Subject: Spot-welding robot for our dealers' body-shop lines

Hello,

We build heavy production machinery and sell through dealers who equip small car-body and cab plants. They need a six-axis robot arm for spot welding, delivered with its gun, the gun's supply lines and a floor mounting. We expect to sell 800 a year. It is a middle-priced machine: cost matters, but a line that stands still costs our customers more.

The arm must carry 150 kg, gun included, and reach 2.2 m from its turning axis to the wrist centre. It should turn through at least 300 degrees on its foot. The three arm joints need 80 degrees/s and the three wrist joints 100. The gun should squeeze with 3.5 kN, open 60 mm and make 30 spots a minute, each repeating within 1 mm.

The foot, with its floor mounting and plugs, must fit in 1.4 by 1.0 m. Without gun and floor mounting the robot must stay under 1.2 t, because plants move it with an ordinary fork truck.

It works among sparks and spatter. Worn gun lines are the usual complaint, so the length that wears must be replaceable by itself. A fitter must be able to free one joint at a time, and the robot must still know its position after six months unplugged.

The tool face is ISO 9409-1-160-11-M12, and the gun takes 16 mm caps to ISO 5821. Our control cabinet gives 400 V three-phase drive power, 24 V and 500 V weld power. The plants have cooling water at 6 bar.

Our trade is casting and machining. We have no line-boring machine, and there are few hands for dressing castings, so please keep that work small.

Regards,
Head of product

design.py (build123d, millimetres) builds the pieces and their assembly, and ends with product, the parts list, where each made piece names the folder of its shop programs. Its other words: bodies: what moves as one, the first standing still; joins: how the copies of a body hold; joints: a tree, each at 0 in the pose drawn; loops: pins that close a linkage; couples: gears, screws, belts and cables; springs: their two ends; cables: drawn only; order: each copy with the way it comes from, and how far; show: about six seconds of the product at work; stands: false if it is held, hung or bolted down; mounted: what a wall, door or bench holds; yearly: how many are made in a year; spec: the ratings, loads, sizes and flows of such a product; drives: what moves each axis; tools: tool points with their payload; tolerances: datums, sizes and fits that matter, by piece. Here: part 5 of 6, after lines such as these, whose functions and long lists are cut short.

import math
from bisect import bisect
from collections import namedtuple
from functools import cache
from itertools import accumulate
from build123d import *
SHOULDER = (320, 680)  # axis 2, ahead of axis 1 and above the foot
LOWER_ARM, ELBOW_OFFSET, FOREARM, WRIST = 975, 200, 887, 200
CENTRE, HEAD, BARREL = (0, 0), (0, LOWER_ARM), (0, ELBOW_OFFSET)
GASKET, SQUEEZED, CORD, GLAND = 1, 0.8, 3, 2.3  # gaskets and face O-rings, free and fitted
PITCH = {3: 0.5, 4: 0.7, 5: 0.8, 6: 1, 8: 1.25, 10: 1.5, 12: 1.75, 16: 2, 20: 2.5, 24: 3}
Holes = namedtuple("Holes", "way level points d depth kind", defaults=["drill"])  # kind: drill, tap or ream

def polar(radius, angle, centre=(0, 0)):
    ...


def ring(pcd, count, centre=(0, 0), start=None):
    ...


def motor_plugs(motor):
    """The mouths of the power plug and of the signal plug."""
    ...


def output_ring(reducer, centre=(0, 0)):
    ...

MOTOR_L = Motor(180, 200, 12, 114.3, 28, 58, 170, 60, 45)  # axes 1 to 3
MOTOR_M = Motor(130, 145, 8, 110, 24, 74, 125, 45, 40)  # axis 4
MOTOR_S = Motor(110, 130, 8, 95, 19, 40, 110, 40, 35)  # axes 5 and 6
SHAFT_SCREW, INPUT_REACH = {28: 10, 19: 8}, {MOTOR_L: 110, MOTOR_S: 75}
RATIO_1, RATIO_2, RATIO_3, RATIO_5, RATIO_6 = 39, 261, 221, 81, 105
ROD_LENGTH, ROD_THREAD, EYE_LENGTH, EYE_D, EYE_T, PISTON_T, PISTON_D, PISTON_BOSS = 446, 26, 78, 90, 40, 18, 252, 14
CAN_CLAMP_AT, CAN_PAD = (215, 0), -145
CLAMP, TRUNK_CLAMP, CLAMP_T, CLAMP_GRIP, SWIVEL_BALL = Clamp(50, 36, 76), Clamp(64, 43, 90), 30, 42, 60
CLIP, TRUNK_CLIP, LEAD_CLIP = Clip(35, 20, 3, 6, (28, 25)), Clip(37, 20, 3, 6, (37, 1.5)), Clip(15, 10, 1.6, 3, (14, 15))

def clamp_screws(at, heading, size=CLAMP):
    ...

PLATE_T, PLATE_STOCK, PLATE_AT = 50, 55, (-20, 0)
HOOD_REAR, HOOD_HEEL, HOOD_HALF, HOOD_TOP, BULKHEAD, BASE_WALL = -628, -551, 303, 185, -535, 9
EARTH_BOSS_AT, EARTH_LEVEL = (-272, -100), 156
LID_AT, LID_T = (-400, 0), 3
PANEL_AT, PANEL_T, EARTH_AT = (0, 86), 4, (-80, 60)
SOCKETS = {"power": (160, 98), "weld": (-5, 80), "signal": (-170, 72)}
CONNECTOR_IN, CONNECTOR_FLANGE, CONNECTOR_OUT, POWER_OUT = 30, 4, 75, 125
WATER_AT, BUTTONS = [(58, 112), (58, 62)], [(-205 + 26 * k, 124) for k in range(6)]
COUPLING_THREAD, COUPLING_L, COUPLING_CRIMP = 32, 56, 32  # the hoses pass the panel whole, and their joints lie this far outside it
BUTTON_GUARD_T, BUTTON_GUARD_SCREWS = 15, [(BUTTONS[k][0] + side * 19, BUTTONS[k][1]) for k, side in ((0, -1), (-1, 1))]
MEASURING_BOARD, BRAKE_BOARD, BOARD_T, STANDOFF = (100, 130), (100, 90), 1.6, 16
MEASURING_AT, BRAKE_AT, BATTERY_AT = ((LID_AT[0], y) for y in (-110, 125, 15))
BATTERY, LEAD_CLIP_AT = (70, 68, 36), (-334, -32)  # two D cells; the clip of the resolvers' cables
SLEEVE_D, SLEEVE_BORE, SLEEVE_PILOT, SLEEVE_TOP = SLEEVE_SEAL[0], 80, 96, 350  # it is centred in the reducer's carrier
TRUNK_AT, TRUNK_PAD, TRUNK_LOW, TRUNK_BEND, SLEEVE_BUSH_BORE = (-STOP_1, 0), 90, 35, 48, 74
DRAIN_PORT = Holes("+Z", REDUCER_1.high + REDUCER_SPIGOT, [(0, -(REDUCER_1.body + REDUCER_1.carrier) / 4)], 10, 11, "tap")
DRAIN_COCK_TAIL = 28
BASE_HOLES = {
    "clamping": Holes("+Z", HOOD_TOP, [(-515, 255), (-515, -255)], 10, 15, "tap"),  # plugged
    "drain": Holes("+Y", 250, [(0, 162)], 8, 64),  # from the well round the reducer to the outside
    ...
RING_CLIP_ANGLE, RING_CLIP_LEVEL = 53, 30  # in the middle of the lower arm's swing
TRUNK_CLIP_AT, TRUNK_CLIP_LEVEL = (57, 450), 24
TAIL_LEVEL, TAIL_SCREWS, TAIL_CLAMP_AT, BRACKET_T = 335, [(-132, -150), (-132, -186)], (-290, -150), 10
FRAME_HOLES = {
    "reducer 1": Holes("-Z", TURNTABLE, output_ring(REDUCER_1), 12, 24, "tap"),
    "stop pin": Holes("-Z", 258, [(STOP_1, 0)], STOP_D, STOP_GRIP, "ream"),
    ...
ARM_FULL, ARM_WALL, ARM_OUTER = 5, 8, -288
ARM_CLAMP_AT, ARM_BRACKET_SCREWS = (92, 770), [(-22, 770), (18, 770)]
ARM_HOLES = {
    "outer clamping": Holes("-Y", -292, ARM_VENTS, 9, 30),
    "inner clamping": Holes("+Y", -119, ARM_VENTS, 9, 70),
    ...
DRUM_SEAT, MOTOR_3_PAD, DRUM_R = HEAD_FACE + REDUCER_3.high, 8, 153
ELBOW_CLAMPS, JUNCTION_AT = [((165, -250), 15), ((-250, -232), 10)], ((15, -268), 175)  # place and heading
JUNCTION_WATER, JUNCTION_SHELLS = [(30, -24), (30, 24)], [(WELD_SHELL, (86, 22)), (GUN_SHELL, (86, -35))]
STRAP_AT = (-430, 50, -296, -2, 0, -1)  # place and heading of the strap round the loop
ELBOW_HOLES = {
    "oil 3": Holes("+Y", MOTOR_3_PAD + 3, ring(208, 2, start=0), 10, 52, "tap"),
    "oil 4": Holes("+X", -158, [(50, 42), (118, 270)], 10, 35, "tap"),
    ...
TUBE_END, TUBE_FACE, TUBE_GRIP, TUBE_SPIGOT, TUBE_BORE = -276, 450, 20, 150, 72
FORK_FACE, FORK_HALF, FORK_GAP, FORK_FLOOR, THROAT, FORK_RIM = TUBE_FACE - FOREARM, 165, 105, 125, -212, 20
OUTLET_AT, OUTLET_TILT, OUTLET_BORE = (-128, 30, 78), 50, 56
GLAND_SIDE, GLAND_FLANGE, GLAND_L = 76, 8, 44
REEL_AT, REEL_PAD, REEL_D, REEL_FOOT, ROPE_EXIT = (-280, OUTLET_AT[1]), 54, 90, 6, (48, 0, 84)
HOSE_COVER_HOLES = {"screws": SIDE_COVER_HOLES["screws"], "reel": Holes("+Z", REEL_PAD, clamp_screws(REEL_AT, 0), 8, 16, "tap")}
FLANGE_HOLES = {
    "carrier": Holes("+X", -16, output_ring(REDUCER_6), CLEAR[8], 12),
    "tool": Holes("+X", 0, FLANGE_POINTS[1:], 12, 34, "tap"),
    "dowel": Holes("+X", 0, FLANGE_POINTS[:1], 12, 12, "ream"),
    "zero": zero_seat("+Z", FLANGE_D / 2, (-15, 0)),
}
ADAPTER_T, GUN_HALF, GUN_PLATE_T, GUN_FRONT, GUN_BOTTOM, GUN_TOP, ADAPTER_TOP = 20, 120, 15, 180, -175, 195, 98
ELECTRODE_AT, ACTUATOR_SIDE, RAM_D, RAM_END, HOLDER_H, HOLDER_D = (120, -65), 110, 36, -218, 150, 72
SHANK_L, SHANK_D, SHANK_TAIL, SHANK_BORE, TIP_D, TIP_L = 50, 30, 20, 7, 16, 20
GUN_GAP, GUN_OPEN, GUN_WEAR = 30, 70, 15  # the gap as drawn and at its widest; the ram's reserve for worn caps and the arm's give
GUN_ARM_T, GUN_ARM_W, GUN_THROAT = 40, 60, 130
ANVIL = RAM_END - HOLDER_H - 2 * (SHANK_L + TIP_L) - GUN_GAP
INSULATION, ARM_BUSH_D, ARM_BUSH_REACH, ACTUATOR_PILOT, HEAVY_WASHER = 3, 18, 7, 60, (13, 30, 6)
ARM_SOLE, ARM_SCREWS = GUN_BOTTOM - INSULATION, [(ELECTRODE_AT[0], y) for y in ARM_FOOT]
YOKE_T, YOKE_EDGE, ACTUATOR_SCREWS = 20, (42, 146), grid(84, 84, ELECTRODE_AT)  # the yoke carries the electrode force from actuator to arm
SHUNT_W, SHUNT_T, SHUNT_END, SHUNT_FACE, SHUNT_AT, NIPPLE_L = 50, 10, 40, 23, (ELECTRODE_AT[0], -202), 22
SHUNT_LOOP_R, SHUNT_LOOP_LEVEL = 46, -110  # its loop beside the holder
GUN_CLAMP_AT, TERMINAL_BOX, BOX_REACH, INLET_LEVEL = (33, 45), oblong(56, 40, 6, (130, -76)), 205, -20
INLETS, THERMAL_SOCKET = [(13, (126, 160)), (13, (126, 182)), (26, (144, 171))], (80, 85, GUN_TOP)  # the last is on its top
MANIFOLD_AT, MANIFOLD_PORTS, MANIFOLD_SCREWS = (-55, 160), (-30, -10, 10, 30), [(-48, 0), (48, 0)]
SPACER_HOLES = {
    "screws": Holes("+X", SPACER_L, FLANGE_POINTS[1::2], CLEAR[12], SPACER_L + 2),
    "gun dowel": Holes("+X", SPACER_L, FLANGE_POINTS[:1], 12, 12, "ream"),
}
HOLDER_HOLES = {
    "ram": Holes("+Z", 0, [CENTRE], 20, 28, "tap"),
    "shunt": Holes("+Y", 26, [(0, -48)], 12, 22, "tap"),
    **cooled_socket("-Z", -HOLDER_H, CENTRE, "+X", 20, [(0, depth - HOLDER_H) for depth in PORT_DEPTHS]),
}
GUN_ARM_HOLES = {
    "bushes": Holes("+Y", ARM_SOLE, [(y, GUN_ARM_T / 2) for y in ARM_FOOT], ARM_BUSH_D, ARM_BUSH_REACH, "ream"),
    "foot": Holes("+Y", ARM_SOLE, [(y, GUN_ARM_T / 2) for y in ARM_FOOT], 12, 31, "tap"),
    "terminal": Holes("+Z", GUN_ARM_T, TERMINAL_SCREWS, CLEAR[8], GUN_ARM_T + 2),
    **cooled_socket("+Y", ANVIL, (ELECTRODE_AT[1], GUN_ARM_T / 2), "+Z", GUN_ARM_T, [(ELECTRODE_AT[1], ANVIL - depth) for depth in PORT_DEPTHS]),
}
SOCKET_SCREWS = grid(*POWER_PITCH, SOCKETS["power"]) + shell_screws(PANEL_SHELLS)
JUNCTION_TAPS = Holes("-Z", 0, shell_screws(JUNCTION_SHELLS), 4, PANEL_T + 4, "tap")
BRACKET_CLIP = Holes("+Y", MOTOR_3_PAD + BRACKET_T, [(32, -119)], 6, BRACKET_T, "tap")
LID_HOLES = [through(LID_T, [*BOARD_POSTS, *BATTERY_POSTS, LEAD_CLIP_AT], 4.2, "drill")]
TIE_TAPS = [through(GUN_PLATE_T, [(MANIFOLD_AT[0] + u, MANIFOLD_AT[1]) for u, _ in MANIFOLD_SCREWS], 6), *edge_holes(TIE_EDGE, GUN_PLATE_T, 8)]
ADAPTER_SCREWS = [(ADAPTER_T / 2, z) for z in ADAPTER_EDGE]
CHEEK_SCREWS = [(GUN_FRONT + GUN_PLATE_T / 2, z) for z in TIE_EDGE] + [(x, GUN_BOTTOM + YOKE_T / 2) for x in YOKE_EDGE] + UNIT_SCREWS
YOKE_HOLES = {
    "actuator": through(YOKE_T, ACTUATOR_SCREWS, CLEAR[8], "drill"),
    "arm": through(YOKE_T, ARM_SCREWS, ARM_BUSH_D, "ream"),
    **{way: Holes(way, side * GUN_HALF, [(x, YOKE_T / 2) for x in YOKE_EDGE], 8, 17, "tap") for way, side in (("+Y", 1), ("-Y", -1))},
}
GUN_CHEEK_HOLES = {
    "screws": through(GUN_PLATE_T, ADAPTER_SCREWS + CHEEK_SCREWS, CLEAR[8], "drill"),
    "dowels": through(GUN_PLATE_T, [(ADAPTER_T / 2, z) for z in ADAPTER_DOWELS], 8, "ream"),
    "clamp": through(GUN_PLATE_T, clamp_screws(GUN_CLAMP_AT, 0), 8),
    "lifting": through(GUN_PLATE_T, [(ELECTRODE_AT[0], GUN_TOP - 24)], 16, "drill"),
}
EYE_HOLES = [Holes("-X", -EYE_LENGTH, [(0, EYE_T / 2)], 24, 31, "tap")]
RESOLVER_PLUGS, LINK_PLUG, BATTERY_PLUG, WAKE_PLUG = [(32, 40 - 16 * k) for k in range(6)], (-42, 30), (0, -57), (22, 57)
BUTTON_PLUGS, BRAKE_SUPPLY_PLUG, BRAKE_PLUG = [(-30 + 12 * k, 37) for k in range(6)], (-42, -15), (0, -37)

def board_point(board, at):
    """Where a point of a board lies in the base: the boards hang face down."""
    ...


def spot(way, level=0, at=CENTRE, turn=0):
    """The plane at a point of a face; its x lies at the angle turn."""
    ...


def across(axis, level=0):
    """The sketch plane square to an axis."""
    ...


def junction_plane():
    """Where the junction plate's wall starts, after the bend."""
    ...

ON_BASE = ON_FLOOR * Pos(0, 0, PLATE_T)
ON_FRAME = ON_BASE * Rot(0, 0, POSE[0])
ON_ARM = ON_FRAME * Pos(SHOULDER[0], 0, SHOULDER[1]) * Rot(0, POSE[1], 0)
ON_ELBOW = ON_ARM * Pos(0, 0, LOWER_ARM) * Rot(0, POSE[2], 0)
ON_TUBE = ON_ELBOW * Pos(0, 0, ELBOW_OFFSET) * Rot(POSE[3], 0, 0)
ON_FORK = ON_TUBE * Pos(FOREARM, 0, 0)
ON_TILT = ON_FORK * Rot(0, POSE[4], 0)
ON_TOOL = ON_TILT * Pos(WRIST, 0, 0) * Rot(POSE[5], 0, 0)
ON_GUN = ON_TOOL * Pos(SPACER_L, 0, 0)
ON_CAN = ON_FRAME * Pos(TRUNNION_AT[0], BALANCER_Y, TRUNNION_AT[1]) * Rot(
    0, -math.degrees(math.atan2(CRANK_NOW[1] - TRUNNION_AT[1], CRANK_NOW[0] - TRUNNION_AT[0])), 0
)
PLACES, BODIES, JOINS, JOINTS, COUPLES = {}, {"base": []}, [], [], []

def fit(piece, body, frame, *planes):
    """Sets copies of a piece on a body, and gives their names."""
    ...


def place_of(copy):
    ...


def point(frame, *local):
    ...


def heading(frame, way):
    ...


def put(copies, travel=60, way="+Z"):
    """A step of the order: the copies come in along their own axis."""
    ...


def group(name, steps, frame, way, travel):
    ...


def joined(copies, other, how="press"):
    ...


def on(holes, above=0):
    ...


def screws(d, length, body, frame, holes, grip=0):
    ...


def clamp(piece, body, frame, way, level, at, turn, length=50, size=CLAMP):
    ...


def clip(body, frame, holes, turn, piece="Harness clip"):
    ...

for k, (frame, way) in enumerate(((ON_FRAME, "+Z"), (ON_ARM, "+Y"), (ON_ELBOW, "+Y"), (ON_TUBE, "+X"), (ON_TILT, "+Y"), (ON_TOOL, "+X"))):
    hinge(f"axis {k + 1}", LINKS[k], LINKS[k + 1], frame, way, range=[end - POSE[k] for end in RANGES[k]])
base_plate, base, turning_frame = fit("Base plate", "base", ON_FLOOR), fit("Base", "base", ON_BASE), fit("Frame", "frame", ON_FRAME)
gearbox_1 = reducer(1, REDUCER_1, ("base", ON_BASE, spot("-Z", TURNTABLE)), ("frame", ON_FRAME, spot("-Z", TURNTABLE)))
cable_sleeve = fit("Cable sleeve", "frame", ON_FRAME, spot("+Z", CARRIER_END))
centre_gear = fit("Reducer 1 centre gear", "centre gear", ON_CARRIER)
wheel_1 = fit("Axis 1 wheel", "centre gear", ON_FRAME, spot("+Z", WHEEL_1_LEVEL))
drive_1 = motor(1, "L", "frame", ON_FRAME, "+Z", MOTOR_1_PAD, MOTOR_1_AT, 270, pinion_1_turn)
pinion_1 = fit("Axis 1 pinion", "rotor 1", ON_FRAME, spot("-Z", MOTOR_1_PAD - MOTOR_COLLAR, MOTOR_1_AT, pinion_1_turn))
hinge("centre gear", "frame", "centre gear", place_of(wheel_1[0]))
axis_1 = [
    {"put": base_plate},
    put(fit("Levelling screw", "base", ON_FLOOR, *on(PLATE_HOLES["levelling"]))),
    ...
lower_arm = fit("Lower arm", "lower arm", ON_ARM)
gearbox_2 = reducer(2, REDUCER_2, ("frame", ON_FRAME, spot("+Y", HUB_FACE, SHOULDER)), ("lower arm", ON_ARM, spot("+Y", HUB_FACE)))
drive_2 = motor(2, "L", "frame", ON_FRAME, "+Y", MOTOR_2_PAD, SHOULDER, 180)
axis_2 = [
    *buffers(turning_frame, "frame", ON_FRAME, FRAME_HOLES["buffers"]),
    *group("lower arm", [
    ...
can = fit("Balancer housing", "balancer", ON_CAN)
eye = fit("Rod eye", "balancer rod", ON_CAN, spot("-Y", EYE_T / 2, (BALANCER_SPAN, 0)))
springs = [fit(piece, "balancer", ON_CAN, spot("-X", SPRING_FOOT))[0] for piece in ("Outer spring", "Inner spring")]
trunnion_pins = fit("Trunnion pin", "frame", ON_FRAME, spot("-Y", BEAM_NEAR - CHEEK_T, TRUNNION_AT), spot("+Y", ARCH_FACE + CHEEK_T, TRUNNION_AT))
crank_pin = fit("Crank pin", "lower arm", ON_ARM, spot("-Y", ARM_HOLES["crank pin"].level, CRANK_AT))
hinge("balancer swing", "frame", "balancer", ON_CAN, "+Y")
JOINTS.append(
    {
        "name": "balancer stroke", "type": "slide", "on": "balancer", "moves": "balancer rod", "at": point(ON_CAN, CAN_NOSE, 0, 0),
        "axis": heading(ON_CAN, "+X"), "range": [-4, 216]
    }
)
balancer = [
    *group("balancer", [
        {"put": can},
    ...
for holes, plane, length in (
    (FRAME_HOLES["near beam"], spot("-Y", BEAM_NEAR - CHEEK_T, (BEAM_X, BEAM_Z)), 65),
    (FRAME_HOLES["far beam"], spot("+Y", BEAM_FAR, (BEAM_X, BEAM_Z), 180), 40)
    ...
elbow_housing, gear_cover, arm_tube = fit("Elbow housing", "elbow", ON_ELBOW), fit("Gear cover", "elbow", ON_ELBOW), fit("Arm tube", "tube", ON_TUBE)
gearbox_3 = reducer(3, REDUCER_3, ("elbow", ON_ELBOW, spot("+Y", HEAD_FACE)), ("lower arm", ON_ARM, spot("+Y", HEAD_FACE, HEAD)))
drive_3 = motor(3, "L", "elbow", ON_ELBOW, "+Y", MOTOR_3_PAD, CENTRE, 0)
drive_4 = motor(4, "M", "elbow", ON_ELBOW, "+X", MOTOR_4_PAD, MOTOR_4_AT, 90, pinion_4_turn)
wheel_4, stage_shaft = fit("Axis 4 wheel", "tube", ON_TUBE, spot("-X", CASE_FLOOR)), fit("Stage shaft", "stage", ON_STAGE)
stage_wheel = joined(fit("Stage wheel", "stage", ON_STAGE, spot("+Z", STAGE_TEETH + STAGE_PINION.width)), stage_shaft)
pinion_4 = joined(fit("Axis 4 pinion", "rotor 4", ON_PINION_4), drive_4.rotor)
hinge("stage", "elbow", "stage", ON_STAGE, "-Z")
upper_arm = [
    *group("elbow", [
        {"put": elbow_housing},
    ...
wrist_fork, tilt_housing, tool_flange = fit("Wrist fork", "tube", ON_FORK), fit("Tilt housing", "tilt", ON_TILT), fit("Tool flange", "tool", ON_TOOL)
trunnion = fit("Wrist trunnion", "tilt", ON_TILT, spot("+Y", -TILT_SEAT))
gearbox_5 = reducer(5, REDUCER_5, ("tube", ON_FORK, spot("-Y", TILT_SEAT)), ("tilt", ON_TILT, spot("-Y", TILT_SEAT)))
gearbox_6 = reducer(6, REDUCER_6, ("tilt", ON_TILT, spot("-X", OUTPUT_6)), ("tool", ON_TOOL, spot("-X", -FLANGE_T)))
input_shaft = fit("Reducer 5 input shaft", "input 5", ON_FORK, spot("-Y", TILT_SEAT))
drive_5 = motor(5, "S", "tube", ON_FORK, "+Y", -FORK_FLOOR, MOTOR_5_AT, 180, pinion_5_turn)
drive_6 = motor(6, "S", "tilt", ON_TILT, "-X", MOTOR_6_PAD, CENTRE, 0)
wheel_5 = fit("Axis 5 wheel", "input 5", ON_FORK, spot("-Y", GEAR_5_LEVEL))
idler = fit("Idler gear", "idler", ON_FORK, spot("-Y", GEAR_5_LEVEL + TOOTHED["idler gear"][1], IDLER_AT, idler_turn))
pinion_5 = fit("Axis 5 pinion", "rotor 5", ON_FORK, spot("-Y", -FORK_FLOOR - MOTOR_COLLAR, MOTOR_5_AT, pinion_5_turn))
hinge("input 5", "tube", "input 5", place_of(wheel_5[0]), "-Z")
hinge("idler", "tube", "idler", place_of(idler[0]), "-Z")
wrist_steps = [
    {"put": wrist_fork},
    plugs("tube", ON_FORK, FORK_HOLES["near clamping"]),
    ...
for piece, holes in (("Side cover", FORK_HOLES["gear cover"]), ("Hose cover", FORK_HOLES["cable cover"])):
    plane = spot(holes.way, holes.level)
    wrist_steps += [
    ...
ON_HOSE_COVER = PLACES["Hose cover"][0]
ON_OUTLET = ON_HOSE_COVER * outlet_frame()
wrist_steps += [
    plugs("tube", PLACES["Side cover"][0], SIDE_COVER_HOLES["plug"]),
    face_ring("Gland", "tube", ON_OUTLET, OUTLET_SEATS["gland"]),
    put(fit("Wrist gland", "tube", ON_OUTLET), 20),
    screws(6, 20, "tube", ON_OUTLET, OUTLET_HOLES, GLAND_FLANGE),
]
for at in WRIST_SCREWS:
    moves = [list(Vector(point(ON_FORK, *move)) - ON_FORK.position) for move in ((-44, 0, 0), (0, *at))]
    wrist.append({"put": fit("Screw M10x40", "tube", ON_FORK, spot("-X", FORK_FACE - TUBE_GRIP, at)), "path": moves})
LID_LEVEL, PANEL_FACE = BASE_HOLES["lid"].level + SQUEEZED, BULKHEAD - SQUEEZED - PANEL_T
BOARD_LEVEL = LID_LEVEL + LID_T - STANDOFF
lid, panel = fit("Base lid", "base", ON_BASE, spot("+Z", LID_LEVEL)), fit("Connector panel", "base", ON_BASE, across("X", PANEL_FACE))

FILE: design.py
electrics = [
    put(fit("Panel gasket", "base", ON_BASE, across("X", BULKHEAD - GASKET)), 110, "-Z"),
    *group("connector panel", [
        {"put": panel},
        put([fit(name.capitalize() + " connector", "base", ON_BASE, spot("-X", PANEL_FACE, at))[0] for name, at in SOCKETS.items()]),
        screws(4, 8, "base", ON_BASE, Holes("-X", PANEL_FACE, SOCKET_SCREWS, 4, 0), CONNECTOR_FLANGE),
        put(fit("Screw M6x16", "base", ON_BASE, spot("-X", PANEL_FACE, EARTH_AT)), 20),
        put(fit("Earth nut", "base", ON_BASE, spot("+X", PANEL_FACE + PANEL_T, EARTH_AT))),
        put(fit("Water coupling", "base", ON_BASE, *[spot("-X", PANEL_FACE, at) for at in WATER_AT])),
        put(fit("Coupling nut", "base", ON_BASE, *[spot("+X", PANEL_FACE + PANEL_T, at) for at in WATER_AT])),
        put(fit("Brake button", "base", ON_BASE, *[spot("-X", PANEL_FACE, at) for at in BUTTONS]), 30, "-Z"),
        put(fit("Button nut", "base", ON_BASE, *[spot("-X", PANEL_FACE, at) for at in BUTTONS])),
        put(fit("Button guard", "base", ON_BASE, across("X", PANEL_FACE - BUTTON_GUARD_T)), 30, "-Z"),
        screws(4, 20, "base", ON_BASE, Holes("-X", PANEL_FACE, BUTTON_GUARD_SCREWS, 4, 0), BUTTON_GUARD_T),
    ], ON_BASE, "-X", 130),
    screws(6, 12, "base", ON_BASE, BASE_HOLES["panel"], SQUEEZED + PANEL_T),
    put(fit("Lid gasket", "base", ON_BASE, spot("+Z", LID_LEVEL - SQUEEZED)), 30),
    *group("lid", [
        {"put": lid},
        put(joined(fit("Standoff", "base", ON_BASE, *[spot("-Z", LID_LEVEL + LID_T, at) for at in LID_HOLES[0].points]), lid), 20, "-Z"),
        put(
            [
                fit(piece, "base", ON_BASE, spot("-Z", BOARD_LEVEL, at))[0]
                for piece, at in (("Measuring board", MEASURING_AT), ("Brake board", BRAKE_AT), ("Battery", BATTERY_AT))
            ],
            20
        ),
        put(fit("Lead clip", "base", ON_BASE, spot("-Z", BOARD_LEVEL, LEAD_CLIP_AT, -90)), 20),
        screws(3, 6, "base", ON_BASE, Holes("-Z", BOARD_LEVEL, LID_HOLES[0].points, 3, 0), BOARD_T),
    ], ON_BASE, "+Z", 70),
    screws(6, 12, "base", ON_BASE, BASE_HOLES["lid"], SQUEEZED + LID_T),
]
ON_JUNCTION = ON_ELBOW * spot("+Y", MOTOR_3_PAD + BRACKET_T, *JUNCTION_AT).location
ON_WALL = ON_JUNCTION * junction_plane().location
dress = [
    *clamp("Conduit clamp", "balancer", ON_CAN, "-Y", CAN_PAD, CAN_CLAMP_AT, 0, 55),
    put(fit("Arm bracket", "lower arm", ON_ARM, across("Y", ARM_OUTER))),
    screws(8, 20, "lower arm", ON_ARM, ARM_HOLES["bracket"], BRACKET_T),
    *clamp("Conduit clamp", "lower arm", ON_ARM, "-Y", ARM_OUTER - BRACKET_T, ARM_CLAMP_AT, 90),
    put(fit("Elbow bracket", "elbow", ON_ELBOW, across("Y", MOTOR_3_PAD + BRACKET_T)), 30, "-Z"),
    screws(8, 20, "elbow", ON_ELBOW, ELBOW_HOLES["bracket"], BRACKET_T),
    put(fit("Junction plate", "elbow", ON_JUNCTION), 20),
    screws(8, 16, "elbow", ON_JUNCTION, Holes("+Z", PANEL_T, clamp_screws(CENTRE, 0), 8, 0)),
    *[put(fit(piece, "elbow", ON_WALL, spot("-Z", 0, at)), 40) for piece, (_, at) in zip(("Weld connector", "Gun connector"), JUNCTION_SHELLS)],
    screws(4, 8, "elbow", ON_WALL, JUNCTION_TAPS, CONNECTOR_FLANGE),
    put(fit("Water coupling", "elbow", ON_WALL, *[spot("-Z", 0, at) for at in JUNCTION_WATER]), 20),
    put(fit("Coupling nut", "elbow", ON_WALL, *[spot("+Z", PANEL_T, at) for at in JUNCTION_WATER]), 20),
    *[step for at, turn in ELBOW_CLAMPS for step in clamp("Line clamp", "elbow", ON_ELBOW, "+Y", MOTOR_3_PAD + BRACKET_T, at, turn)],
    *clip("frame", ON_FRAME, FRAME_HOLES["trunk clip"], -90, "Trunk clip"),
    *clip("frame", ON_FRAME, FRAME_HOLES["clip"], RING_CLIP_ANGLE - 90),
    *clip("lower arm", ON_ARM, ARM_HOLES["clip"], -90),
    *clip("elbow", ON_ELBOW, ELBOW_HOLES["clip"], -90),
    *clip("elbow", ON_ELBOW, BRACKET_CLIP, 0),
    put(fit("Retractor", "tube", ON_HOSE_COVER, spot("+Z", REEL_PAD, REEL_AT)), 20),
    screws(8, 20, "tube", ON_HOSE_COVER, HOSE_COVER_HOLES["reel"], REEL_FOOT),
]

# ---------------------------------------------------------------- weld gun
ON_TIE, ON_HOLDER = ON_GUN * across("X", GUN_FRONT).location, ON_GUN * Pos(*ELECTRODE_AT, RAM_END)
ON_GUN_ARM = ON_GUN * across("X", ELECTRODE_AT[0] - GUN_ARM_T / 2).location
ON_SWIVEL, SWIVEL_LEAN = ON_GUN * spot("+Y", GUN_HALF + GUN_PLATE_T, GUN_CLAMP_AT).location, (1, -0.25, 0.06)
ON_YOKE, TERMINAL_THREAD = ON_GUN * Pos(0, 0, GUN_BOTTOM), Holes("-Y", SHUNT_FACE, [SHUNT_AT], 12, 20)
spacer, actuator = fit("Gun spacer", "tool", ON_TOOL), fit("Gun actuator", "tool", ON_GUN) + fit("Gun ram", "electrode", ON_GUN)
holder, gun_arm = fit("Electrode holder", "electrode", ON_HOLDER), fit("Gun arm", "tool", ON_GUN_ARM)
adapter = fit("Gun adapter", "tool", ON_GUN, across("X"))
# the range ends where new caps meet; the ram has GUN_WEAR more
JOINTS.append(
    {
        "name": "gun", "type": "slide", "on": "tool", "moves": "electrode", "at": point(ON_GUN, *ELECTRODE_AT, GUN_BOTTOM),
        "axis": heading(ON_GUN, "-Z"), "range": [GUN_GAP - GUN_OPEN, GUN_GAP]
    }
)

def electrode(body, carrier, plane, frame, holes):
    shank = fit("Electrode shank", body, ON_GUN, plane)
    return [
        put(joined(fit("Water tube", body, ON_GUN, plane), carrier), 50),
        put(shank, 80),
        put(joined(fit("Electrode cap", body, ON_GUN, plane.offset(SHANK_L)), shank), 12),
        put(fit("Hose nipple", body, frame, *on(holes["ports"])), 25),
    ]


def washered(length, body, frame, holes, grip):
    return [put(fit("Heavy washer", body, frame, *on(holes, grip)), 20), screws(12, length, body, frame, holes, grip + HEAVY_WASHER[2])]


def cheek_holes(points):
    return [Holes(way, side * GUN_HALF, points, 8, 0) for way, side in (("-Y", -1), ("+Y", 1))]


# The gun is built and tested on a bench. Its cheeks slide over the adapter, and four dowels give it the same place each time.
gun = [
    put(joined(fit("Dowel 12", "tool", ON_TOOL, *on(FLANGE_HOLES["dowel"], -12)), tool_flange), 20),
    put(spacer, 30, "+X"),
    put(joined(fit("Dowel 12", "tool", ON_TOOL, *on(SPACER_HOLES["gun dowel"], -12)), spacer), 20),
    put(adapter, 30),
    screws(12, 110, "tool", ON_TOOL, SPACER_HOLES["screws"], ADAPTER_T),
    *group("gun", [
        {"put": fit("Gun yoke", "tool", ON_YOKE)},
        put(fit("Insulating bush", "tool", ON_YOKE, *on(YOKE_HOLES["arm"])), 40),
        put(fit("Insulating plate", "tool", ON_GUN, spot("+Z", ARM_SOLE)), 20, "-Z"),
        put(gun_arm, 20, "-Y"),
        *washered(60, "tool", ON_YOKE, YOKE_HOLES["arm"], INSULATION),
        *electrode("tool", gun_arm, spot("+Z", ANVIL, ELECTRODE_AT), ON_GUN_ARM, GUN_ARM_HOLES),
        put([fit(piece, "tool", ON_GUN)[0] for piece in ("Transformer", "Arm terminal", "Shunt terminal")], 120),
        screws(8, 55, "tool", ON_GUN_ARM, GUN_ARM_HOLES["terminal"]),
        put(fit("Shunt end", "tool", ON_GUN, *on(TERMINAL_THREAD)), 20),
        *washered(35, "tool", ON_GUN, TERMINAL_THREAD, SHUNT_T),
        put(actuator, 100),
        screws(8, 35, "tool", ON_YOKE, Holes("-Z", 0, ACTUATOR_SCREWS, 8, 0)),
        # the holder is screwed on until its flat looks at the terminal, and the nut locks it there
        put(fit("Ram nut", "electrode", ON_HOLDER), 40, "-Z"),
        *group("holder", [
            {"put": holder},
            *electrode("electrode", holder, spot("-Z", RAM_END - HOLDER_H, ELECTRODE_AT), ON_HOLDER, HOLDER_HOLES),
            put(fit("Shunt end", "electrode", ON_HOLDER, *on(HOLDER_HOLES["shunt"])), 20),
            *washered(35, "electrode", ON_HOLDER, HOLDER_HOLES["shunt"], SHUNT_T),
        ], ON_GUN, "-Z", 28),
        put(fit("Gun cheek", "tool", ON_GUN, across("Y", -GUN_HALF)), 30),
        put(fit("Gun tie plate", "tool", ON_TIE), 30),
        screws(8, 30, "tool", ON_GUN, cheek_holes(CHEEK_SCREWS)[0], GUN_PLATE_T),
        put(fit("Gun cheek", "tool", ON_GUN, across("Y", GUN_HALF + GUN_PLATE_T)), 100, "-Z"),
        screws(8, 30, "tool", ON_GUN, cheek_holes(CHEEK_SCREWS)[1], GUN_PLATE_T),
        put(fit("Water manifold", "tool", ON_TIE, spot("+Z", GUN_PLATE_T, MANIFOLD_AT)), 20),
        screws(6, 30, "tool", ON_TIE, TIE_TAPS[0], 20),
    ], ON_GUN, "+X", 60),
    *[put(joined(fit("Gun dowel", "tool", ON_GUN, *on(holes, -15)), adapter), 35) for holes in cheek_holes(GUN_CHEEK_HOLES["dowels"].points)],
    *[screws(8, 30, "tool", ON_GUN, holes, GUN_PLATE_T) for holes in cheek_holes(ADAPTER_SCREWS)],
    put(fit("Swivel holder", "tool", ON_SWIVEL) + fit("Swivel ball", "tool", ON_SWIVEL, Plane((0, 0, CLAMP.height), z_dir=SWIVEL_LEAN)), 20),
    screws(8, 55, "tool", ON_SWIVEL, Holes("+Z", CLAMP_GRIP, clamp_screws(CENTRE, 0), 8, 0)),
]


# ================================================================ cables and hoses
def stations(body, frame, *points):
    """Points of a cable's way: (x, y, z), or with the direction there."""
    return [(body, Vector(point(frame, *p[:3])), Vector(point(frame, *p[3:])) - frame.position if p[3:] else None) for p in points]


def laid(way, offset=CENTRE, first=None, last=None):
    """One cable along a way, at its own place in the bundle; first and last: where the bundle's side looks at the way's ends."""
    spots, side, out = [p for _, p, _ in way], Vector(first or heading(ON_BASE, "+Y")), []
    for k, (body, at, along) in enumerate(way):
        legs = [(b - a).normalized() for a, b in zip(spots[max(k - 1, 0):k + 1], spots[max(k, 1):k + 2])]
        along = (sum(legs, Vector()) if along is None else along).normalized()
        if offset != CENTRE:
            side = (side - along * side.dot(along)).normalized()
        out.append((body, at, along, side * offset[0] + along.cross(side) * offset[1]))
    runs = [0, *accumulate((b - a).length for a, b in zip(spots, spots[1:]))]
    twist = math.degrees(math.atan2(along.cross(side).dot(Vector(last)), side.dot(Vector(last)))) / runs[-1] if last else 0
    return [(body, at + aside.rotate(Axis((0, 0, 0), along), twist * run), along) for (body, at, along, aside), run in zip(out, runs)]


def cable(d, finish, way):
    return {"d": d, "finish": finish, "through": [[body, list(at), list(along)] for body, at, along in laid(way)]}


def plugged(drive, size, body, signal):
    return stations(body, place_of(drive.stator[0]), (*motor_plugs(size)[signal], -1, 0, 0))


def clipped(k, body, way):
    return stations(body, PLACES["Harness clip"][k], (0, *CLIP.eye, way, 0, 0))


def clamped(k):
    (x, z), turn = ELBOW_CLAMPS[k]
    dx, dz = polar(-1, turn)
    return x, MOTOR_3_PAD + BRACKET_T + CLAMP.height, z, dx, 0, dz


def in_trunk(u, v):
    """A line's way from the base's clamp round the bend and up the cable sleeve; u looks to the bend's outside."""
    clamp_ends = [(TRUNK_AT[0] + side * CLAMP_T / 2, v, TRUNK_PAD - TRUNK_CLAMP.height - u, 1, 0, 0) for side in (-1, 1)]
    bend = [(*polar(TRUNK_BEND + u, angle - 90, (-TRUNK_BEND, TRUNK_LOW + TRUNK_BEND)), *polar(1, angle)) for angle in (0, 45, 90)]
    return stations("base", ON_BASE, *clamp_ends, *[(x, v, z, dx, 0, dz) for x, z, dx, dz in bend]) + stations(
        "frame", ON_FRAME, (u, v, SLEEVE_TOP + 5, 0, 0, 1)
    )


def in_tube(radius):
    """A sleeve's way through the arm tube's bore; the two sleeves lie opposite each other."""
    return stations("elbow", ON_ELBOW, (TUBE_END - 40, 0, ELBOW_OFFSET + radius, 1, 0, 0)) + stations(
        "tube", ON_TUBE, (-70, *polar(radius, 3)), (170, *polar(radius, -40), 1, 0, 0)
    )


def band(station, width):
    """A strap or a ring round the lines."""
    body, at, along = station
    return [(body, at + along.normalized() * side * width / 2, along) for side in (-1, 1)]


BLACK, GREY, PALE, HOSE, GREEN = "black rubber", "#3c4046 plastic", "#e4e4dc plastic", "#f07a1e plastic", "#1f8a45 plastic"
EARTH = "#9ac02a plastic"
SOCKET_BACK, BOARD_FACE = PANEL_FACE + CONNECTOR_IN, BOARD_LEVEL - BOARD_T

# The gun's lines: panel, trunk, tail clamp, conduit and junction plate; and from there elbow loop, arm tube, gland, wrist loop and gun
GunLine = namedtuple("GunLine", "d finish bundle trunk panel junction end")
WELD_POLES, WELD_INLET, (WELD_JUNCTION, GUN_JUNCTION) = ring(13, 3, start=180), INLETS[2][1], [at for _, at in JUNCTION_SHELLS]
POWER_MODULES = [(SOCKETS["power"][0] + 15 * (k - 2.5), SOCKETS["power"][1]) for k in range(6)]
WATER_LINES = [
    GunLine(20, HOSE, bundle, trunk, panel_at, junction, [(inlet[0] - 32, inlet[1], 36, 5, 0, -3), (*inlet, INLET_LEVEL, 0, 0, -1)])
    for bundle, trunk, panel_at, junction, (_, inlet) in zip(((10, 6), (-10, 6)), ((14, -16.5), (21, 2)), WATER_AT, JUNCTION_WATER, INLETS)
]
WELD_CORES = [
    GunLine(
        11, BLACK, bundle, trunk, (SOCKETS["weld"][0] + v, SOCKETS["weld"][1] + u), (WELD_JUNCTION[0] + u, WELD_JUNCTION[1] + v),
        [(WELD_INLET[0] + u / 2 - 30, WELD_INLET[1] + v - 3, 43 + u / 2, 5, 0, -4), (WELD_INLET[0] + u, WELD_INLET[1] + v, INLET_LEVEL, 0, 0, -1)]
    )
    for bundle, trunk, (u, v) in zip(((0, -6), (11, -9.5), (-11, -9.5)), ((-1, -24), (-11, -19), (-1, -12.5)), WELD_POLES)
]
SERVO_LINE = GunLine(
    9, GREY, (-3.5, -16.5), (-11, -9), POWER_MODULES[3], (GUN_JUNCTION[0], GUN_JUNCTION[1] + 3),
    [(96, 160, 120, 0, 0, 1), (104, 146, 195), (116, 70, 232), (ELECTRODE_AT[0], ELECTRODE_AT[1] + 15, GUN_TOP + 17, 0, -1, 0)]
)
THERMAL_LINE = GunLine(
    5, GREY, (4, -15.5), (-19, -13), polar(10, 0, SOCKETS["signal"]), (GUN_JUNCTION[0], GUN_JUNCTION[1] - 4.5),
    [(84, 168, 120, 0, 0, 1), (82, 150, 200), (80, 112, 226, 0, -1, 0), (*THERMAL_SOCKET, 0, 0, -1)]
)
LINES_UP = stations(
    "frame", ON_FRAME, (-95, -52, 440, -1, -0.25, 0), (-200, -44, 398), (-270, -72, 328), (*TAIL_CLAMP_AT, TAIL_LEVEL - CLAMP.height, 0, -1, 0),
    (-275, -290, 308), (-226, -412, 380), (-152, -430, 460), (-88, -412, 548)
)
CONDUIT = (
    stations("balancer", ON_CAN, *[(CAN_CLAMP_AT[0] + side * 20, CAN_PAD - CLAMP.height, 0, 1, 0, 0) for side in (-1, 1)])
    + stations(
        "lower arm", ON_ARM, (-90, -362, -42), (60, -342, -5), (165, -328, 150), (178, -328, 344), (121, -330, 610),
        (ARM_CLAMP_AT[0], ARM_OUTER - BRACKET_T - CLAMP.height, ARM_CLAMP_AT[1], 0, 0, 1), (125, -335, 938)
    )
    + stations(
        "elbow", ON_ELBOW, (100, -285, 240), (145, -150, 378), (230, 30, 392), (300, 160, 250), (340, 150, 20), (305, 80, -165), clamped(0)
    )
)
LINES_LOOP = stations("elbow", ON_ELBOW, clamped(1), STRAP_AT, (-557, 50, -340), (-680, 40, -280), (-712, 25, -105), (-625, 10, 62), (-480, 0, 165))
SIGNAL_SLACK = stations("elbow", ON_ELBOW, (-160, 100, -352), (-230, 85, -366), (-305, 74, -344))  # the thin lines hang past the last clamp
# One sleeve covers the loop behind the elbow from its clamp on, lines the arm tube and goes on to the gun. The thin lines enter it
# by a slit ahead of the strap. Where no sleeve covers them, all are wound with silicone-coated glass tape:
# between frame and balancer, on both sides of the junction plate and on the gun itself. From the gland to the gun's ball joint it has the 1.1 m that it winds round
# the wrist at either end of axis 6; the reel pulls on a ring at its middle, and keeps the slack behind the gun
WRIST_Z = -OUTLET_AT[1]
WRIST_LOOP = stations(
    "tilt", ON_TILT, (-63, 371, -46), (-86, 395, -156), (-118, 347, -249), (-130, 249, -294), (-105, 138, -276), (-34, 65, -205),
    (86, 73, -120), (206, 139, -70)
)
SLEEVE_RING = laid(WRIST_LOOP)[3]
WRIST_SLEEVE = (
    in_tube(9.5)
    + stations("tube", ON_FORK, (FORK_FACE, 20, -22), (-325, 78, WRIST_Z))
    + stations("tube", ON_OUTLET, (0, 0, -180, 0, 0, 1), (0, 0, GLAND_L - 14, 0, 0, 1))
    + WRIST_LOOP
    + stations("tool", PLACES["Swivel ball"][0], *[(0, 0, side * CLAMP_T / 2, 0, 0, 1) for side in (-1, 1)])
)
HARNESS_SLEEVE = in_tube(-25.5) + stations("tube", ON_TUBE, (TUBE_FACE - 30, 0, 30, 10, 1, 0))  # round the wrist motors' cables
ROPE = stations("tube", PLACES["Retractor"][0], ROPE_EXIT) + [(*SLEEVE_RING[:2], None)]
cables = [
    cable(CLAMP.bore, BLACK, CONDUIT), cable(CLAMP.bore, BLACK, LINES_LOOP + WRIST_SLEEVE), cable(19, BLACK, HARNESS_SLEEVE),
    cable(CLAMP.bore + 4, GREY, band(LINES_LOOP[1], 20)), cable(64, GREY, band(SLEEVE_RING, 24)), cable(2.5, GREY, ROPE)
]
for run in (*WATER_LINES, *WELD_CORES, SERVO_LINE, THERMAL_LINE):
    # a hose goes right through its coupling's bulkhead; a cable ends behind its connector
    back, front = ([CONNECTOR_IN, -COUPLING_CRIMP], COUPLING_L) if run in WATER_LINES else ([CONNECTOR_IN], CONNECTOR_OUT)
    lower = (
        stations("base", ON_BASE, *[(PANEL_FACE + depth, *run.panel, 1, 0, 0) for depth in back[::-1]]) + in_trunk(*run.trunk)
        + laid(LINES_UP + CONDUIT, run.bundle, heading(ON_FRAME, "-Y"), heading(ON_ELBOW, "-Z"))
        + stations("elbow", ON_WALL, *[(*run.junction, depth, 0, 0, -1) for depth in back])
    )
    upper = laid(LINES_LOOP + WRIST_SLEEVE, run.bundle, heading(ON_ELBOW, "-Z"), heading(ON_GUN, "-Y"))
    if run.finish == GREY:
        upper[:1] = laid(SIGNAL_SLACK, (run.bundle[0], 0), heading(ON_ELBOW, "-Z"))
    cables += [
        cable(run.d, run.finish, lower),
        cable(run.d, run.finish, stations("elbow", ON_WALL, (*run.junction, -front, 0, 0, -1)) + upper + stations("tool", ON_GUN, *run.end))
    ]

# the motors' harness
RING_RUN = [(x, 54, z) for x, z in (polar(223, angle, SHOULDER) for angle in (155, 120, 85))]
ARM_HARNESS = (
    stations("frame", ON_FRAME, (14, 20, 550), (28, 42, 655), *RING_RUN) + clipped(0, "frame", 1)
    + stations("frame", ON_FRAME, (540, 35, 822), (578, -25, 835), (555, -78, 915))
    + stations(
        "lower arm", ON_ARM, (190, -92, 345), (40, -112, 405), (0, -172, 500, 0, -1, 1), (-35, -228, 640), (-62, -236, 790, 0, 0, 1),
        (-30, -236, 885)
    )
    + clipped(1, "lower arm", -1) + stations("lower arm", ON_ARM, (22, -258, 1026), (95, -335, 1050))
    + stations("elbow", ON_ELBOW, (25, -270, 255), (45, -130, 335)) + clipped(2, "elbow", -1) + stations("elbow", ON_ELBOW, (58, 60, 319))
)
WRIST_HARNESS = stations("elbow", ON_ELBOW, (115, 135, 230), (150, 115, 0), (135, 65, -105)) + clipped(3, "elbow", -1)
MOTOR_LOOPS = [  # behind the elbow: one for each wrist motor
    stations("elbow", ON_ELBOW, (-240, 55, -150), (-450, 35, -215), (-560, 10, -90), (-510, 0, 80), (-405, 0, 158)),
    stations("elbow", ON_ELBOW, (-240, 55, -148), (-385, 35, -165), (-485, 10, -70), (-470, 0, 70), (-395, 0, 150)),
]
MOTOR_BUNDLE = (-6.5, 12.5)  # the middle of the motors' cables in the trunk
MOTOR_CABLES = [  # diameter; places of the power and the signal cable in the trunk, and in the arm's bundle; the way on; the motor
    (
        14, ((-4.5, 24), (-22, 15.5)), None,
        lambda side: stations("frame", ON_FRAME, (-30 + side * 22, 19, 535, -0.45, -0.1, 1)), (drive_1, MOTOR_L, "frame")
    ),
    (
        14, ((5, 13), (-12.5, -2)), None,
        lambda side: stations("frame", ON_FRAME, (50, 50, 535 - side * 8), (110, 145, 585 - side * 8), (165, 290, 660 - side * 14)),
        (drive_2, MOTOR_L, "frame")
    ),
    (
        14, ((-3.5, 1.5), (-17, 1)), ((0, -9), (10, -8)),
        lambda side: stations("elbow", ON_ELBOW, (110, 170, 290), (150, 245, 130 - side * 15)), (drive_3, MOTOR_L, "elbow")
    ),
    (
        10, ((-16.5, 21), (-17.5, 13)), ((0, 10), (9, 9)),
        lambda side: stations("elbow", ON_ELBOW, (40, 135 - side * 10, 315)), (drive_4, MOTOR_M, "elbow")
    ),
    (
        8, ((-13.5, 7), (-22, 10)), ((-5, 1), (-9, 7)),
        lambda side: laid(HARNESS_SLEEVE, (-4, 0) if side > 0 else (0, 5.5)), (drive_5, MOTOR_S, "tube")
    ),
    (
        8, ((-7, 12.5), (-20, 5)), ((4, 1), (-10, -5)),
        lambda side: laid(HARNESS_SLEEVE, (4, 0) if side > 0 else (0, -5.5))
        + stations(
            "tube", ON_FORK, (-345, 72, 22 + side * 6), (-270, 112, 22 + side * 6), (-170, 160, 22 + side * 6), (-45, 182, side * 6, 1, 0, 0)
        )
        + stations("tilt", ON_TILT, (0, 135, side * -6, 0, -1, 0), (0, 104, side * -6, 0, -1, 0), (-45, 68, side * -9, -1, 0, 0)),
        (drive_6, MOTOR_S, "tilt")
    ),
]
RESOLVER_LOOP = stations("base", PLACES["Lead clip"][0], (0, *LEAD_CLIP.eye, -1, 0, 0)) + stations(
    "base", ON_BASE, (-340, 0, 128, 0, 0, -1), (-342, -35, 98), (-370, -140, 85), (-425, -150, 80), (-430, -75, 90), (-350, 0, 86)
)
TRUNK_EYE = (TRUNK_CLIP_AT[0] - TRUNK_CLIP.eye[0] - MOTOR_BUNDLE[0], TRUNK_CLIP_LEVEL + TRUNK_CLIP.eye[1] - MOTOR_BUNDLE[1])
for k, (power_d, places, offsets, onward, driven) in enumerate(MOTOR_CABLES):
    for signal, (d, finish, (u, v)) in enumerate(zip((power_d, 5), (BLACK, GREY), places)):
        if signal:
            way = stations("base", ON_BASE, (*board_point(MEASURING_AT, RESOLVER_PLUGS[k]), BOARD_FACE, 0, 0, -1))
            way += laid(RESOLVER_LOOP, polar(5, 60 * k), heading(ON_BASE, "+X"))
        else:
            y, z = POWER_MODULES[k % 3]
            way = stations("base", ON_BASE, (SOCKET_BACK, y, z + (8 if k > 2 else -6), 1, 0, 0))
        way += in_trunk(u, v) + stations("frame", ON_FRAME, (TRUNK_EYE[0] + u, TRUNK_EYE[1] + v, TRUNK_CLIP_AT[1], 0, 0, 1))
        if k > 3:
            way += laid(ARM_HARNESS + WRIST_HARNESS + MOTOR_LOOPS[k - 4], offsets[signal])
        elif offsets:
            way += laid(ARM_HARNESS + WRIST_HARNESS, offsets[signal])[:len(ARM_HARNESS)]
        cables.append(cable(d, finish, way + onward(1 - 2 * signal) + plugged(*driven, signal)))

# the oil hose of axis 1's drain
cables.append(cable(
    11, BLACK,
    stations("base", PLACES["Drain nipple"][0], (0, 0, NIPPLE_L, 0, 0, 1))
    + stations("base", PLACES["Drain cock"][0], (0, 0, -108, 0, 0, 1), (0, 0, -DRAIN_COCK_TAIL, 0, 0, 1))
))

# leads in the base: each hangs in a loop that lets the lid rise 250 with its plugs on
for d, source, loop, board, plug in [
    (7, SOCKETS["signal"], [(-420, -190, 55), (-335, -150, 25), (-370, -75, 30), (-450, -105, 75)], MEASURING_AT, LINK_PLUG),
    (5, polar(8, -90, POWER_MODULES[5]), [(-440, 262, 95), (-325, 268, 80), (-320, 195, 85), (-410, 150, 120)], BRAKE_AT, BRAKE_SUPPLY_PLUG),
    (7, polar(8, 90, POWER_MODULES[5]), [(-440, 250, 125), (-330, 255, 115), (-312, 180, 108), (-368, 160, 118)], BRAKE_AT, BRAKE_PLUG),
    (4, polar(8, 90, POWER_MODULES[4]), [(-470, 140, 138), (-462, -60, 138), (-440, -220, 140), (-385, -215, 132)], MEASURING_AT, WAKE_PLUG)
]:
    cables.append(cable(
        d, GREY, stations("base", ON_BASE, (SOCKET_BACK, *source, 1, 0, 0), *loop, (*board_point(board, plug), BOARD_FACE, 0, 0, 1))
    ))
for k, (button, plug) in enumerate(zip(BUTTONS, BUTTON_PLUGS)):
    cables.append(cable(
        3, GREY,
        stations(
            "base", ON_BASE, (PANEL_FACE + 19, *button, 1, 0, 0), (-430, -265 + 4 * k, 115, 1, 0, 0), (-385 - 4 * k, -120, 95, 0, 1, 0),
            (*board_point(BRAKE_AT, plug), BOARD_FACE, 0, 0, 1)
        )
    ))
for pole, finish in ((-1.25, "red plastic"), (1.25, "black plastic")):
    x, y = board_point(MEASURING_AT, (BATTERY_PLUG[0] + pole, BATTERY_PLUG[1]))
    cables.append(cable(
        2, finish,
        stations("base", ON_BASE, (x, BATTERY_AT[1] - BATTERY[1] / 2, BOARD_LEVEL - 18, 0, -1, 0), (x, y, BOARD_FACE, 0, 0, 1))
    ))

EARTH_STUD = (PANEL_FACE + 16, *EARTH_AT)  # the leads end in ring lugs under the nut and under the base's screw
for d, (y, z) in ((6, SOCKETS["power"]), (8, SOCKETS["weld"])):
    cables.append(cable(
        d, EARTH,
        stations(
            "base", ON_BASE, (SOCKET_BACK, y + 8, z - 15, 1, 0, 0), (-465, (y + EARTH_AT[0]) / 2, 8 + 4 * d, 0, -1, 0), (*EARTH_STUD, -1, 0, 0)
        )
    ))
cables.append(cable(
    6, EARTH,
    stations(
        "base", ON_BASE, (*EARTH_STUD, 1, 0, 0), (-400, -90, 80), (*EARTH_BOSS_AT, EARTH_LEVEL - 9, 1, 0, 0)
    )
))

# from the cabinet: motor power, weld power, signals
for d, reach, (y, z) in zip((26, 28, 15), (POWER_OUT, CONNECTOR_OUT, CONNECTOR_OUT), SOCKETS.values()):
    cables.append(cable(
        d, PALE,
        stations(
            "base", ON_BASE, (PANEL_FACE - reach, y, z, -1, 0, 0), (-790 - y / 5, y - 60, 15),
            (-850 - y / 3, y - 230, d / 2 - PLATE_T, 0, -1, 0), (-825 - y / 3, y - 400, d / 2 - PLATE_T)
        )
    ))

# on the gun: the shunt's 50 by 10 leaves in a rolling loop, and water from the transformer through the manifold to both electrodes
fixed_end = (SHUNT_AT[0], SHUNT_FACE - SHUNT_T / 2, SHUNT_AT[1] - SHUNT_END / 2, 0, 0, -1)
moving_end = (0, HOLDER_HOLES["shunt"].level + SHUNT_T / 2, HOLDER_HOLES["shunt"].points[0][1] - SHUNT_END / 2, 0, 0, 1)
shunt_loop = [
    (0, *polar(SHUNT_LOOP_R, angle, (moving_end[1] + SHUNT_LOOP_R, SHUNT_LOOP_LEVEL)), 0, *polar(1, angle - 90)) for angle in (0, -90, -180)
]
cables.append(cable(SHUNT_T, "copper", stations("tool", ON_GUN, fixed_end) + stations("electrode", ON_HOLDER, *shunt_loop, moving_end)))
for u in (-20, 20):
    cables.append(cable(
        10, GREEN,
        stations(
            "tool", ON_GUN, (150, 45 + u, GUN_TOP - 15, 0, 0, 1), (178, u - 5, 238),
            (GUN_FRONT + GUN_PLATE_T + 10, MANIFOLD_AT[0] + u, MANIFOLD_AT[1] + 25, 0, 0, -1)
        )
    ))
for k, u in enumerate(MANIFOLD_PORTS):
    y, body = MANIFOLD_AT[0] + u, "tool" if k < 2 else "electrode"
    bend = [(240, -88, -470), (226, -72, -452), (232, -58, -262), (244, -46, -258)][k]
    cables.append(cable(
        11, GREEN,
        stations(
            "tool", ON_GUN, (GUN_FRONT + GUN_PLATE_T + 30, y, MANIFOLD_AT[1], 1, 0, 0), (268 + 6 * k, y, 100 - 6 * k, 0, 0, -1),
            (238 + 12 * k, (y + bend[1]) / 2, -140), bend
        )
        + stations(body, PLACES["Hose nipple"][k], (0, 0, NIPPLE_L, 0, 0, -1))
    ))


# ================================================================ what each piece is
ORANGE, WHITE, ZINC, BLACKED = "#f2701a paint", "#f0f0f0 paint", "zinc steel", "blackened steel"
# A356 leaves the foundry in T6, and 42CrMo4 bar is bought quenched and tempered.
# The copper of the gun's arm, holder and shanks is CuCrZr, bought hardened
IRON, CAST_ALLOY, PLATE_ALLOY, NBR = "ductile iron", "aluminium A356", "aluminium 6061-T6", "rubber NBR"
MILD, SHEET, ALLOY, GEAR_STEEL = "mild steel S235", "steel DC01", "alloy steel 42CrMo4", "case-hardening steel 16MnCr5"
LAMINATE = "phenolic laminate"
SERVO_L = "AC servo motor 400 V 7 kW, flange 180, 34 Nm, peak 85 Nm, up to 4000 rpm, with 24 V brake of 60 Nm, resolver and thermistor"
SERVO_M = "AC servo motor 400 V 1.8 kW, flange 130, 11.5 Nm, peak 29 Nm, up to 3000 rpm, with 24 V brake of 20 Nm, resolver and thermistor"
SERVO_S = "AC servo motor 400 V 1.5 kW, flange 110, 6 Nm, peak 18 Nm, up to 4000 rpm, with 24 V brake of 9 Nm, resolver and thermistor"
CYCLOID_1 = f"hollow cycloidal reducer {RATIO_1}:1, 3140 Nm, with seals and main bearings for a tilting moment of 20.6 kNm, 39 kNm momentary"
CYCLOID_2, CYCLOID_3, CYCLOID_5, CYCLOID_6 = (
    f"cycloidal reducer {ratio}:1, {torque} Nm, with main bearings and seal"
    for ratio, torque in ((RATIO_2, 7000), (RATIO_3, 3720), (RATIO_5, 780), (RATIO_6, 410))
)
ACTUATOR = "weld gun servo actuator 400 V 1 kW with roller screw, brake, resolver and an insulated, guided ram, 4 kN, stroke 85"
# screws under the top coat, taken by their size
PAINTED_OVER = ("M6x12", "M6x30", "M8x20", "M8x35", "M8x45", "M10x40", "M12x60", "M16x40", "M16x55", "M16x65")
TRANSFORMER = "water-cooled weld transformer with rectifier, 500 V to 9 V, 90 kVA, with thermal switch"
STAGE_ROLLERS = "cylindrical roller bearing NJ 205 E C3, 25 x 52 x 15, 32 kN, 27 kN static"
PIVOT = "sealed maintenance-free spherical plain bearing GE 40 UK-2RS, 277 kN"
SWIVEL = "ball-joint hose package holder, bore 50, turns freely and tilts 15 degrees"


def made(piece, material, finish, **more):
    return {piece: {"folder": piece.lower().replace(" ", "_"), "material": material, "finish": finish, **more}}


def bought(name, finish, grams, **more):
    return {"bought": name, "finish": finish, "grams": grams, **more}


def o_ring(seat, cord):
    return {"bought": f"ORING {seat - 1.6 * cord:g}x{cord}", "material": NBR}


def ring_for(seat):
    return {"bought": f"ORING {2 * (seat.outlines[0][0][2] - CORD):g}x{CORD}", "material": NBR}


def lip_seal(size):
    return bought("radial shaft seal %d x %d x %d" % size, BLACK, size[1] // 2, material="rubber FKM")


def tapped(points, d, mouth, depth, pitch=None):
    return [{"male": False, "d": d, "pitch": pitch or PITCH[d], "from": [*at, mouth], "to": [*at, mouth + depth]} for at in points]


def stud(d, root, length, at=CENTRE):
    return [{**tapped([at], d, root, length)[0], "male": True}]


def output_threads(size):
    return tapped(output_ring(size), size.out_screw, 0, 1.75 * size.out_screw)


def threads_of(*patterns):
    return [
        {"male": False, "d": holes.d, "pitch": PITCH[holes.d], "from": list(mouth.origin), "to": list(mouth.offset(-holes.depth).origin)}
        for holes in patterns for mouth in on(holes)
    ]


def side_threads(way, level, points, depth):
    return threads_of(Holes(way, level, points, 8, depth))


PIECES = {
    **made("Base plate", MILD, "black paint"),
    **made("Guide sleeve", "steel C45", BLACKED),
    **made("Base", IRON, ORANGE),
    **made("Cable sleeve", "steel C45", "steel"),
    **made("Base lid", SHEET, ZINC),
    **made("Lid gasket", NBR, BLACK),
    **made("Connector panel", SHEET, ZINC),
    **made("Button guard", PLATE_ALLOY, "aluminium"),
    **made("Panel gasket", NBR, BLACK),
    **made("Measuring board", "FR4", "green plastic"),
    **made("Brake board", "FR4", "green plastic"),

    **made("Frame", IRON, ORANGE),
    **made("Axis 1 wheel", GEAR_STEEL, "steel"),
    **made("Axis 1 pinion", GEAR_STEEL, "steel"),
    **made("Stop pin", ALLOY, BLACKED),
    **made("Elbow stop pin", ALLOY, BLACKED),
    **made("Bay cover", SHEET, ORANGE),
    **made("Tail bracket", MILD, ZINC),
    **made("Trunnion cheek", MILD, ORANGE),
    **made("Trunnion pin", ALLOY, ORANGE),
    **made("Pocket plate", MILD, ORANGE),
    **made("Fork pocket", MILD, "black paint"),
    **made("Balancer housing", CAST_ALLOY, ORANGE),
    **made("Balancer cap", CAST_ALLOY, ORANGE),
    **made("Spring seat", MILD, ZINC),
    **made("Outer spring", "spring steel", BLACKED),
    **made("Inner spring", "spring steel", BLACKED),
    **made("Piston rod", ALLOY, "chrome", threads=stud(24, ROD_LENGTH + 6, 20)),
    **made("Piston", "steel C45", "steel"),
    **made("Rod eye", "steel C45", ORANGE, threads=threads_of(*EYE_HOLES)),
    **made("Lower arm", IRON, ORANGE),
    **made("Crank pin", ALLOY, ORANGE),
    **made("Arm bracket", MILD, ZINC),
    **made("Elbow housing", IRON, ORANGE),
    **made("Gear cover", CAST_ALLOY, ORANGE),
    **made("Gear cover gasket", NBR, BLACK),
    **made("Elbow bracket", MILD, ZINC),
    **made("Junction plate", SHEET, ZINC),
    **made("Axis 4 pinion", GEAR_STEEL, "steel"),
    **made("Stage wheel", GEAR_STEEL, "steel"),
    **made("Stage shaft", GEAR_STEEL, "steel"),
    **made("Axis 4 wheel", GEAR_STEEL, "steel"),
    **made("Arm tube", IRON, ORANGE),
    **made("Wrist fork", CAST_ALLOY, ORANGE),
    **made("Side cover", CAST_ALLOY, ORANGE),
    **made("Hose cover", CAST_ALLOY, ORANGE),
    **made("Side cover gasket", NBR, BLACK),
    **made("Wrist hatch", SHEET, ORANGE),
    **made("Hatch gasket", NBR, BLACK),
    **made("Motor plate", PLATE_ALLOY, "aluminium"),
    **made("Axis 5 pinion", GEAR_STEEL, "steel"),
    **made("Idler post", "steel C45", "steel"),
    **made("Idler gear", GEAR_STEEL, "steel"),
    **made("Axis 5 wheel", GEAR_STEEL, "steel"),
    **made("Tilt housing", IRON, ORANGE),
    **made("Tilt cover", CAST_ALLOY, ORANGE),
    **made("Tilt cover gasket", NBR, BLACK),
    **made("Wrist trunnion", ALLOY, "steel"),
    **made("Tool flange", ALLOY, "steel"),
    **made("Gun spacer", PLATE_ALLOY, ORANGE),
    **made("Gun adapter", PLATE_ALLOY, WHITE),
    **made("Gun cheek", PLATE_ALLOY, WHITE),
    **made("Gun tie plate", PLATE_ALLOY, WHITE),
    **made("Gun yoke", MILD, ZINC),
    **made("Insulating plate", LAMINATE, "#6b4226 plastic"),
    **made("Insulating bush", LAMINATE, "#6b4226 plastic"),
    **made("Gun arm", "copper", "copper", threads=threads_of(GUN_ARM_HOLES["shank"])),
    **made("Electrode holder", "copper", "copper", threads=threads_of(HOLDER_HOLES["shank"])),
    **made("Electrode shank", "copper", "copper", threads=stud(16, -4, 4 - SHANK_TAIL)),
    "Motor L stator": bought(SERVO_L, "black paint", 17000),
    "Motor L rotor": bought(SERVO_L, "steel", 7000, threads=tapped([CENTRE], SHAFT_SCREW[MOTOR_L.shaft], -MOTOR_L.shaft_length, 22)),
    "Motor L brake": bought(SERVO_L, "dark grey paint", 3500),
    "Motor L resolver": bought(SERVO_L, "black plastic", 1000),
    "Motor L O-ring": o_ring(MOTOR_L.spigot, 2),
    "Motor M stator": bought(SERVO_M, ORANGE, 5800),
    "Motor M rotor": bought(SERVO_M, "steel", 2300),
    "Motor M brake": bought(SERVO_M, "dark grey paint", 1500),
    "Motor M resolver": bought(SERVO_M, "black plastic", 500),
    "Motor M O-ring": o_ring(MOTOR_M.spigot, 2),
    "Motor S stator": bought(SERVO_S, "black paint", 3700),
    "Motor S rotor": bought(SERVO_S, "steel", 1400, threads=tapped([CENTRE], SHAFT_SCREW[MOTOR_S.shaft], -MOTOR_S.shaft_length, 22)),
    "Motor S brake": bought(SERVO_S, "dark grey paint", 1000),
    "Motor S resolver": bought(SERVO_S, "black plastic", 400),
    "Motor S O-ring": o_ring(MOTOR_S.spigot, 2),
    "Reducer 1 case": bought(CYCLOID_1, "steel", 27000, threads=threads_of(DRAIN_PORT)),
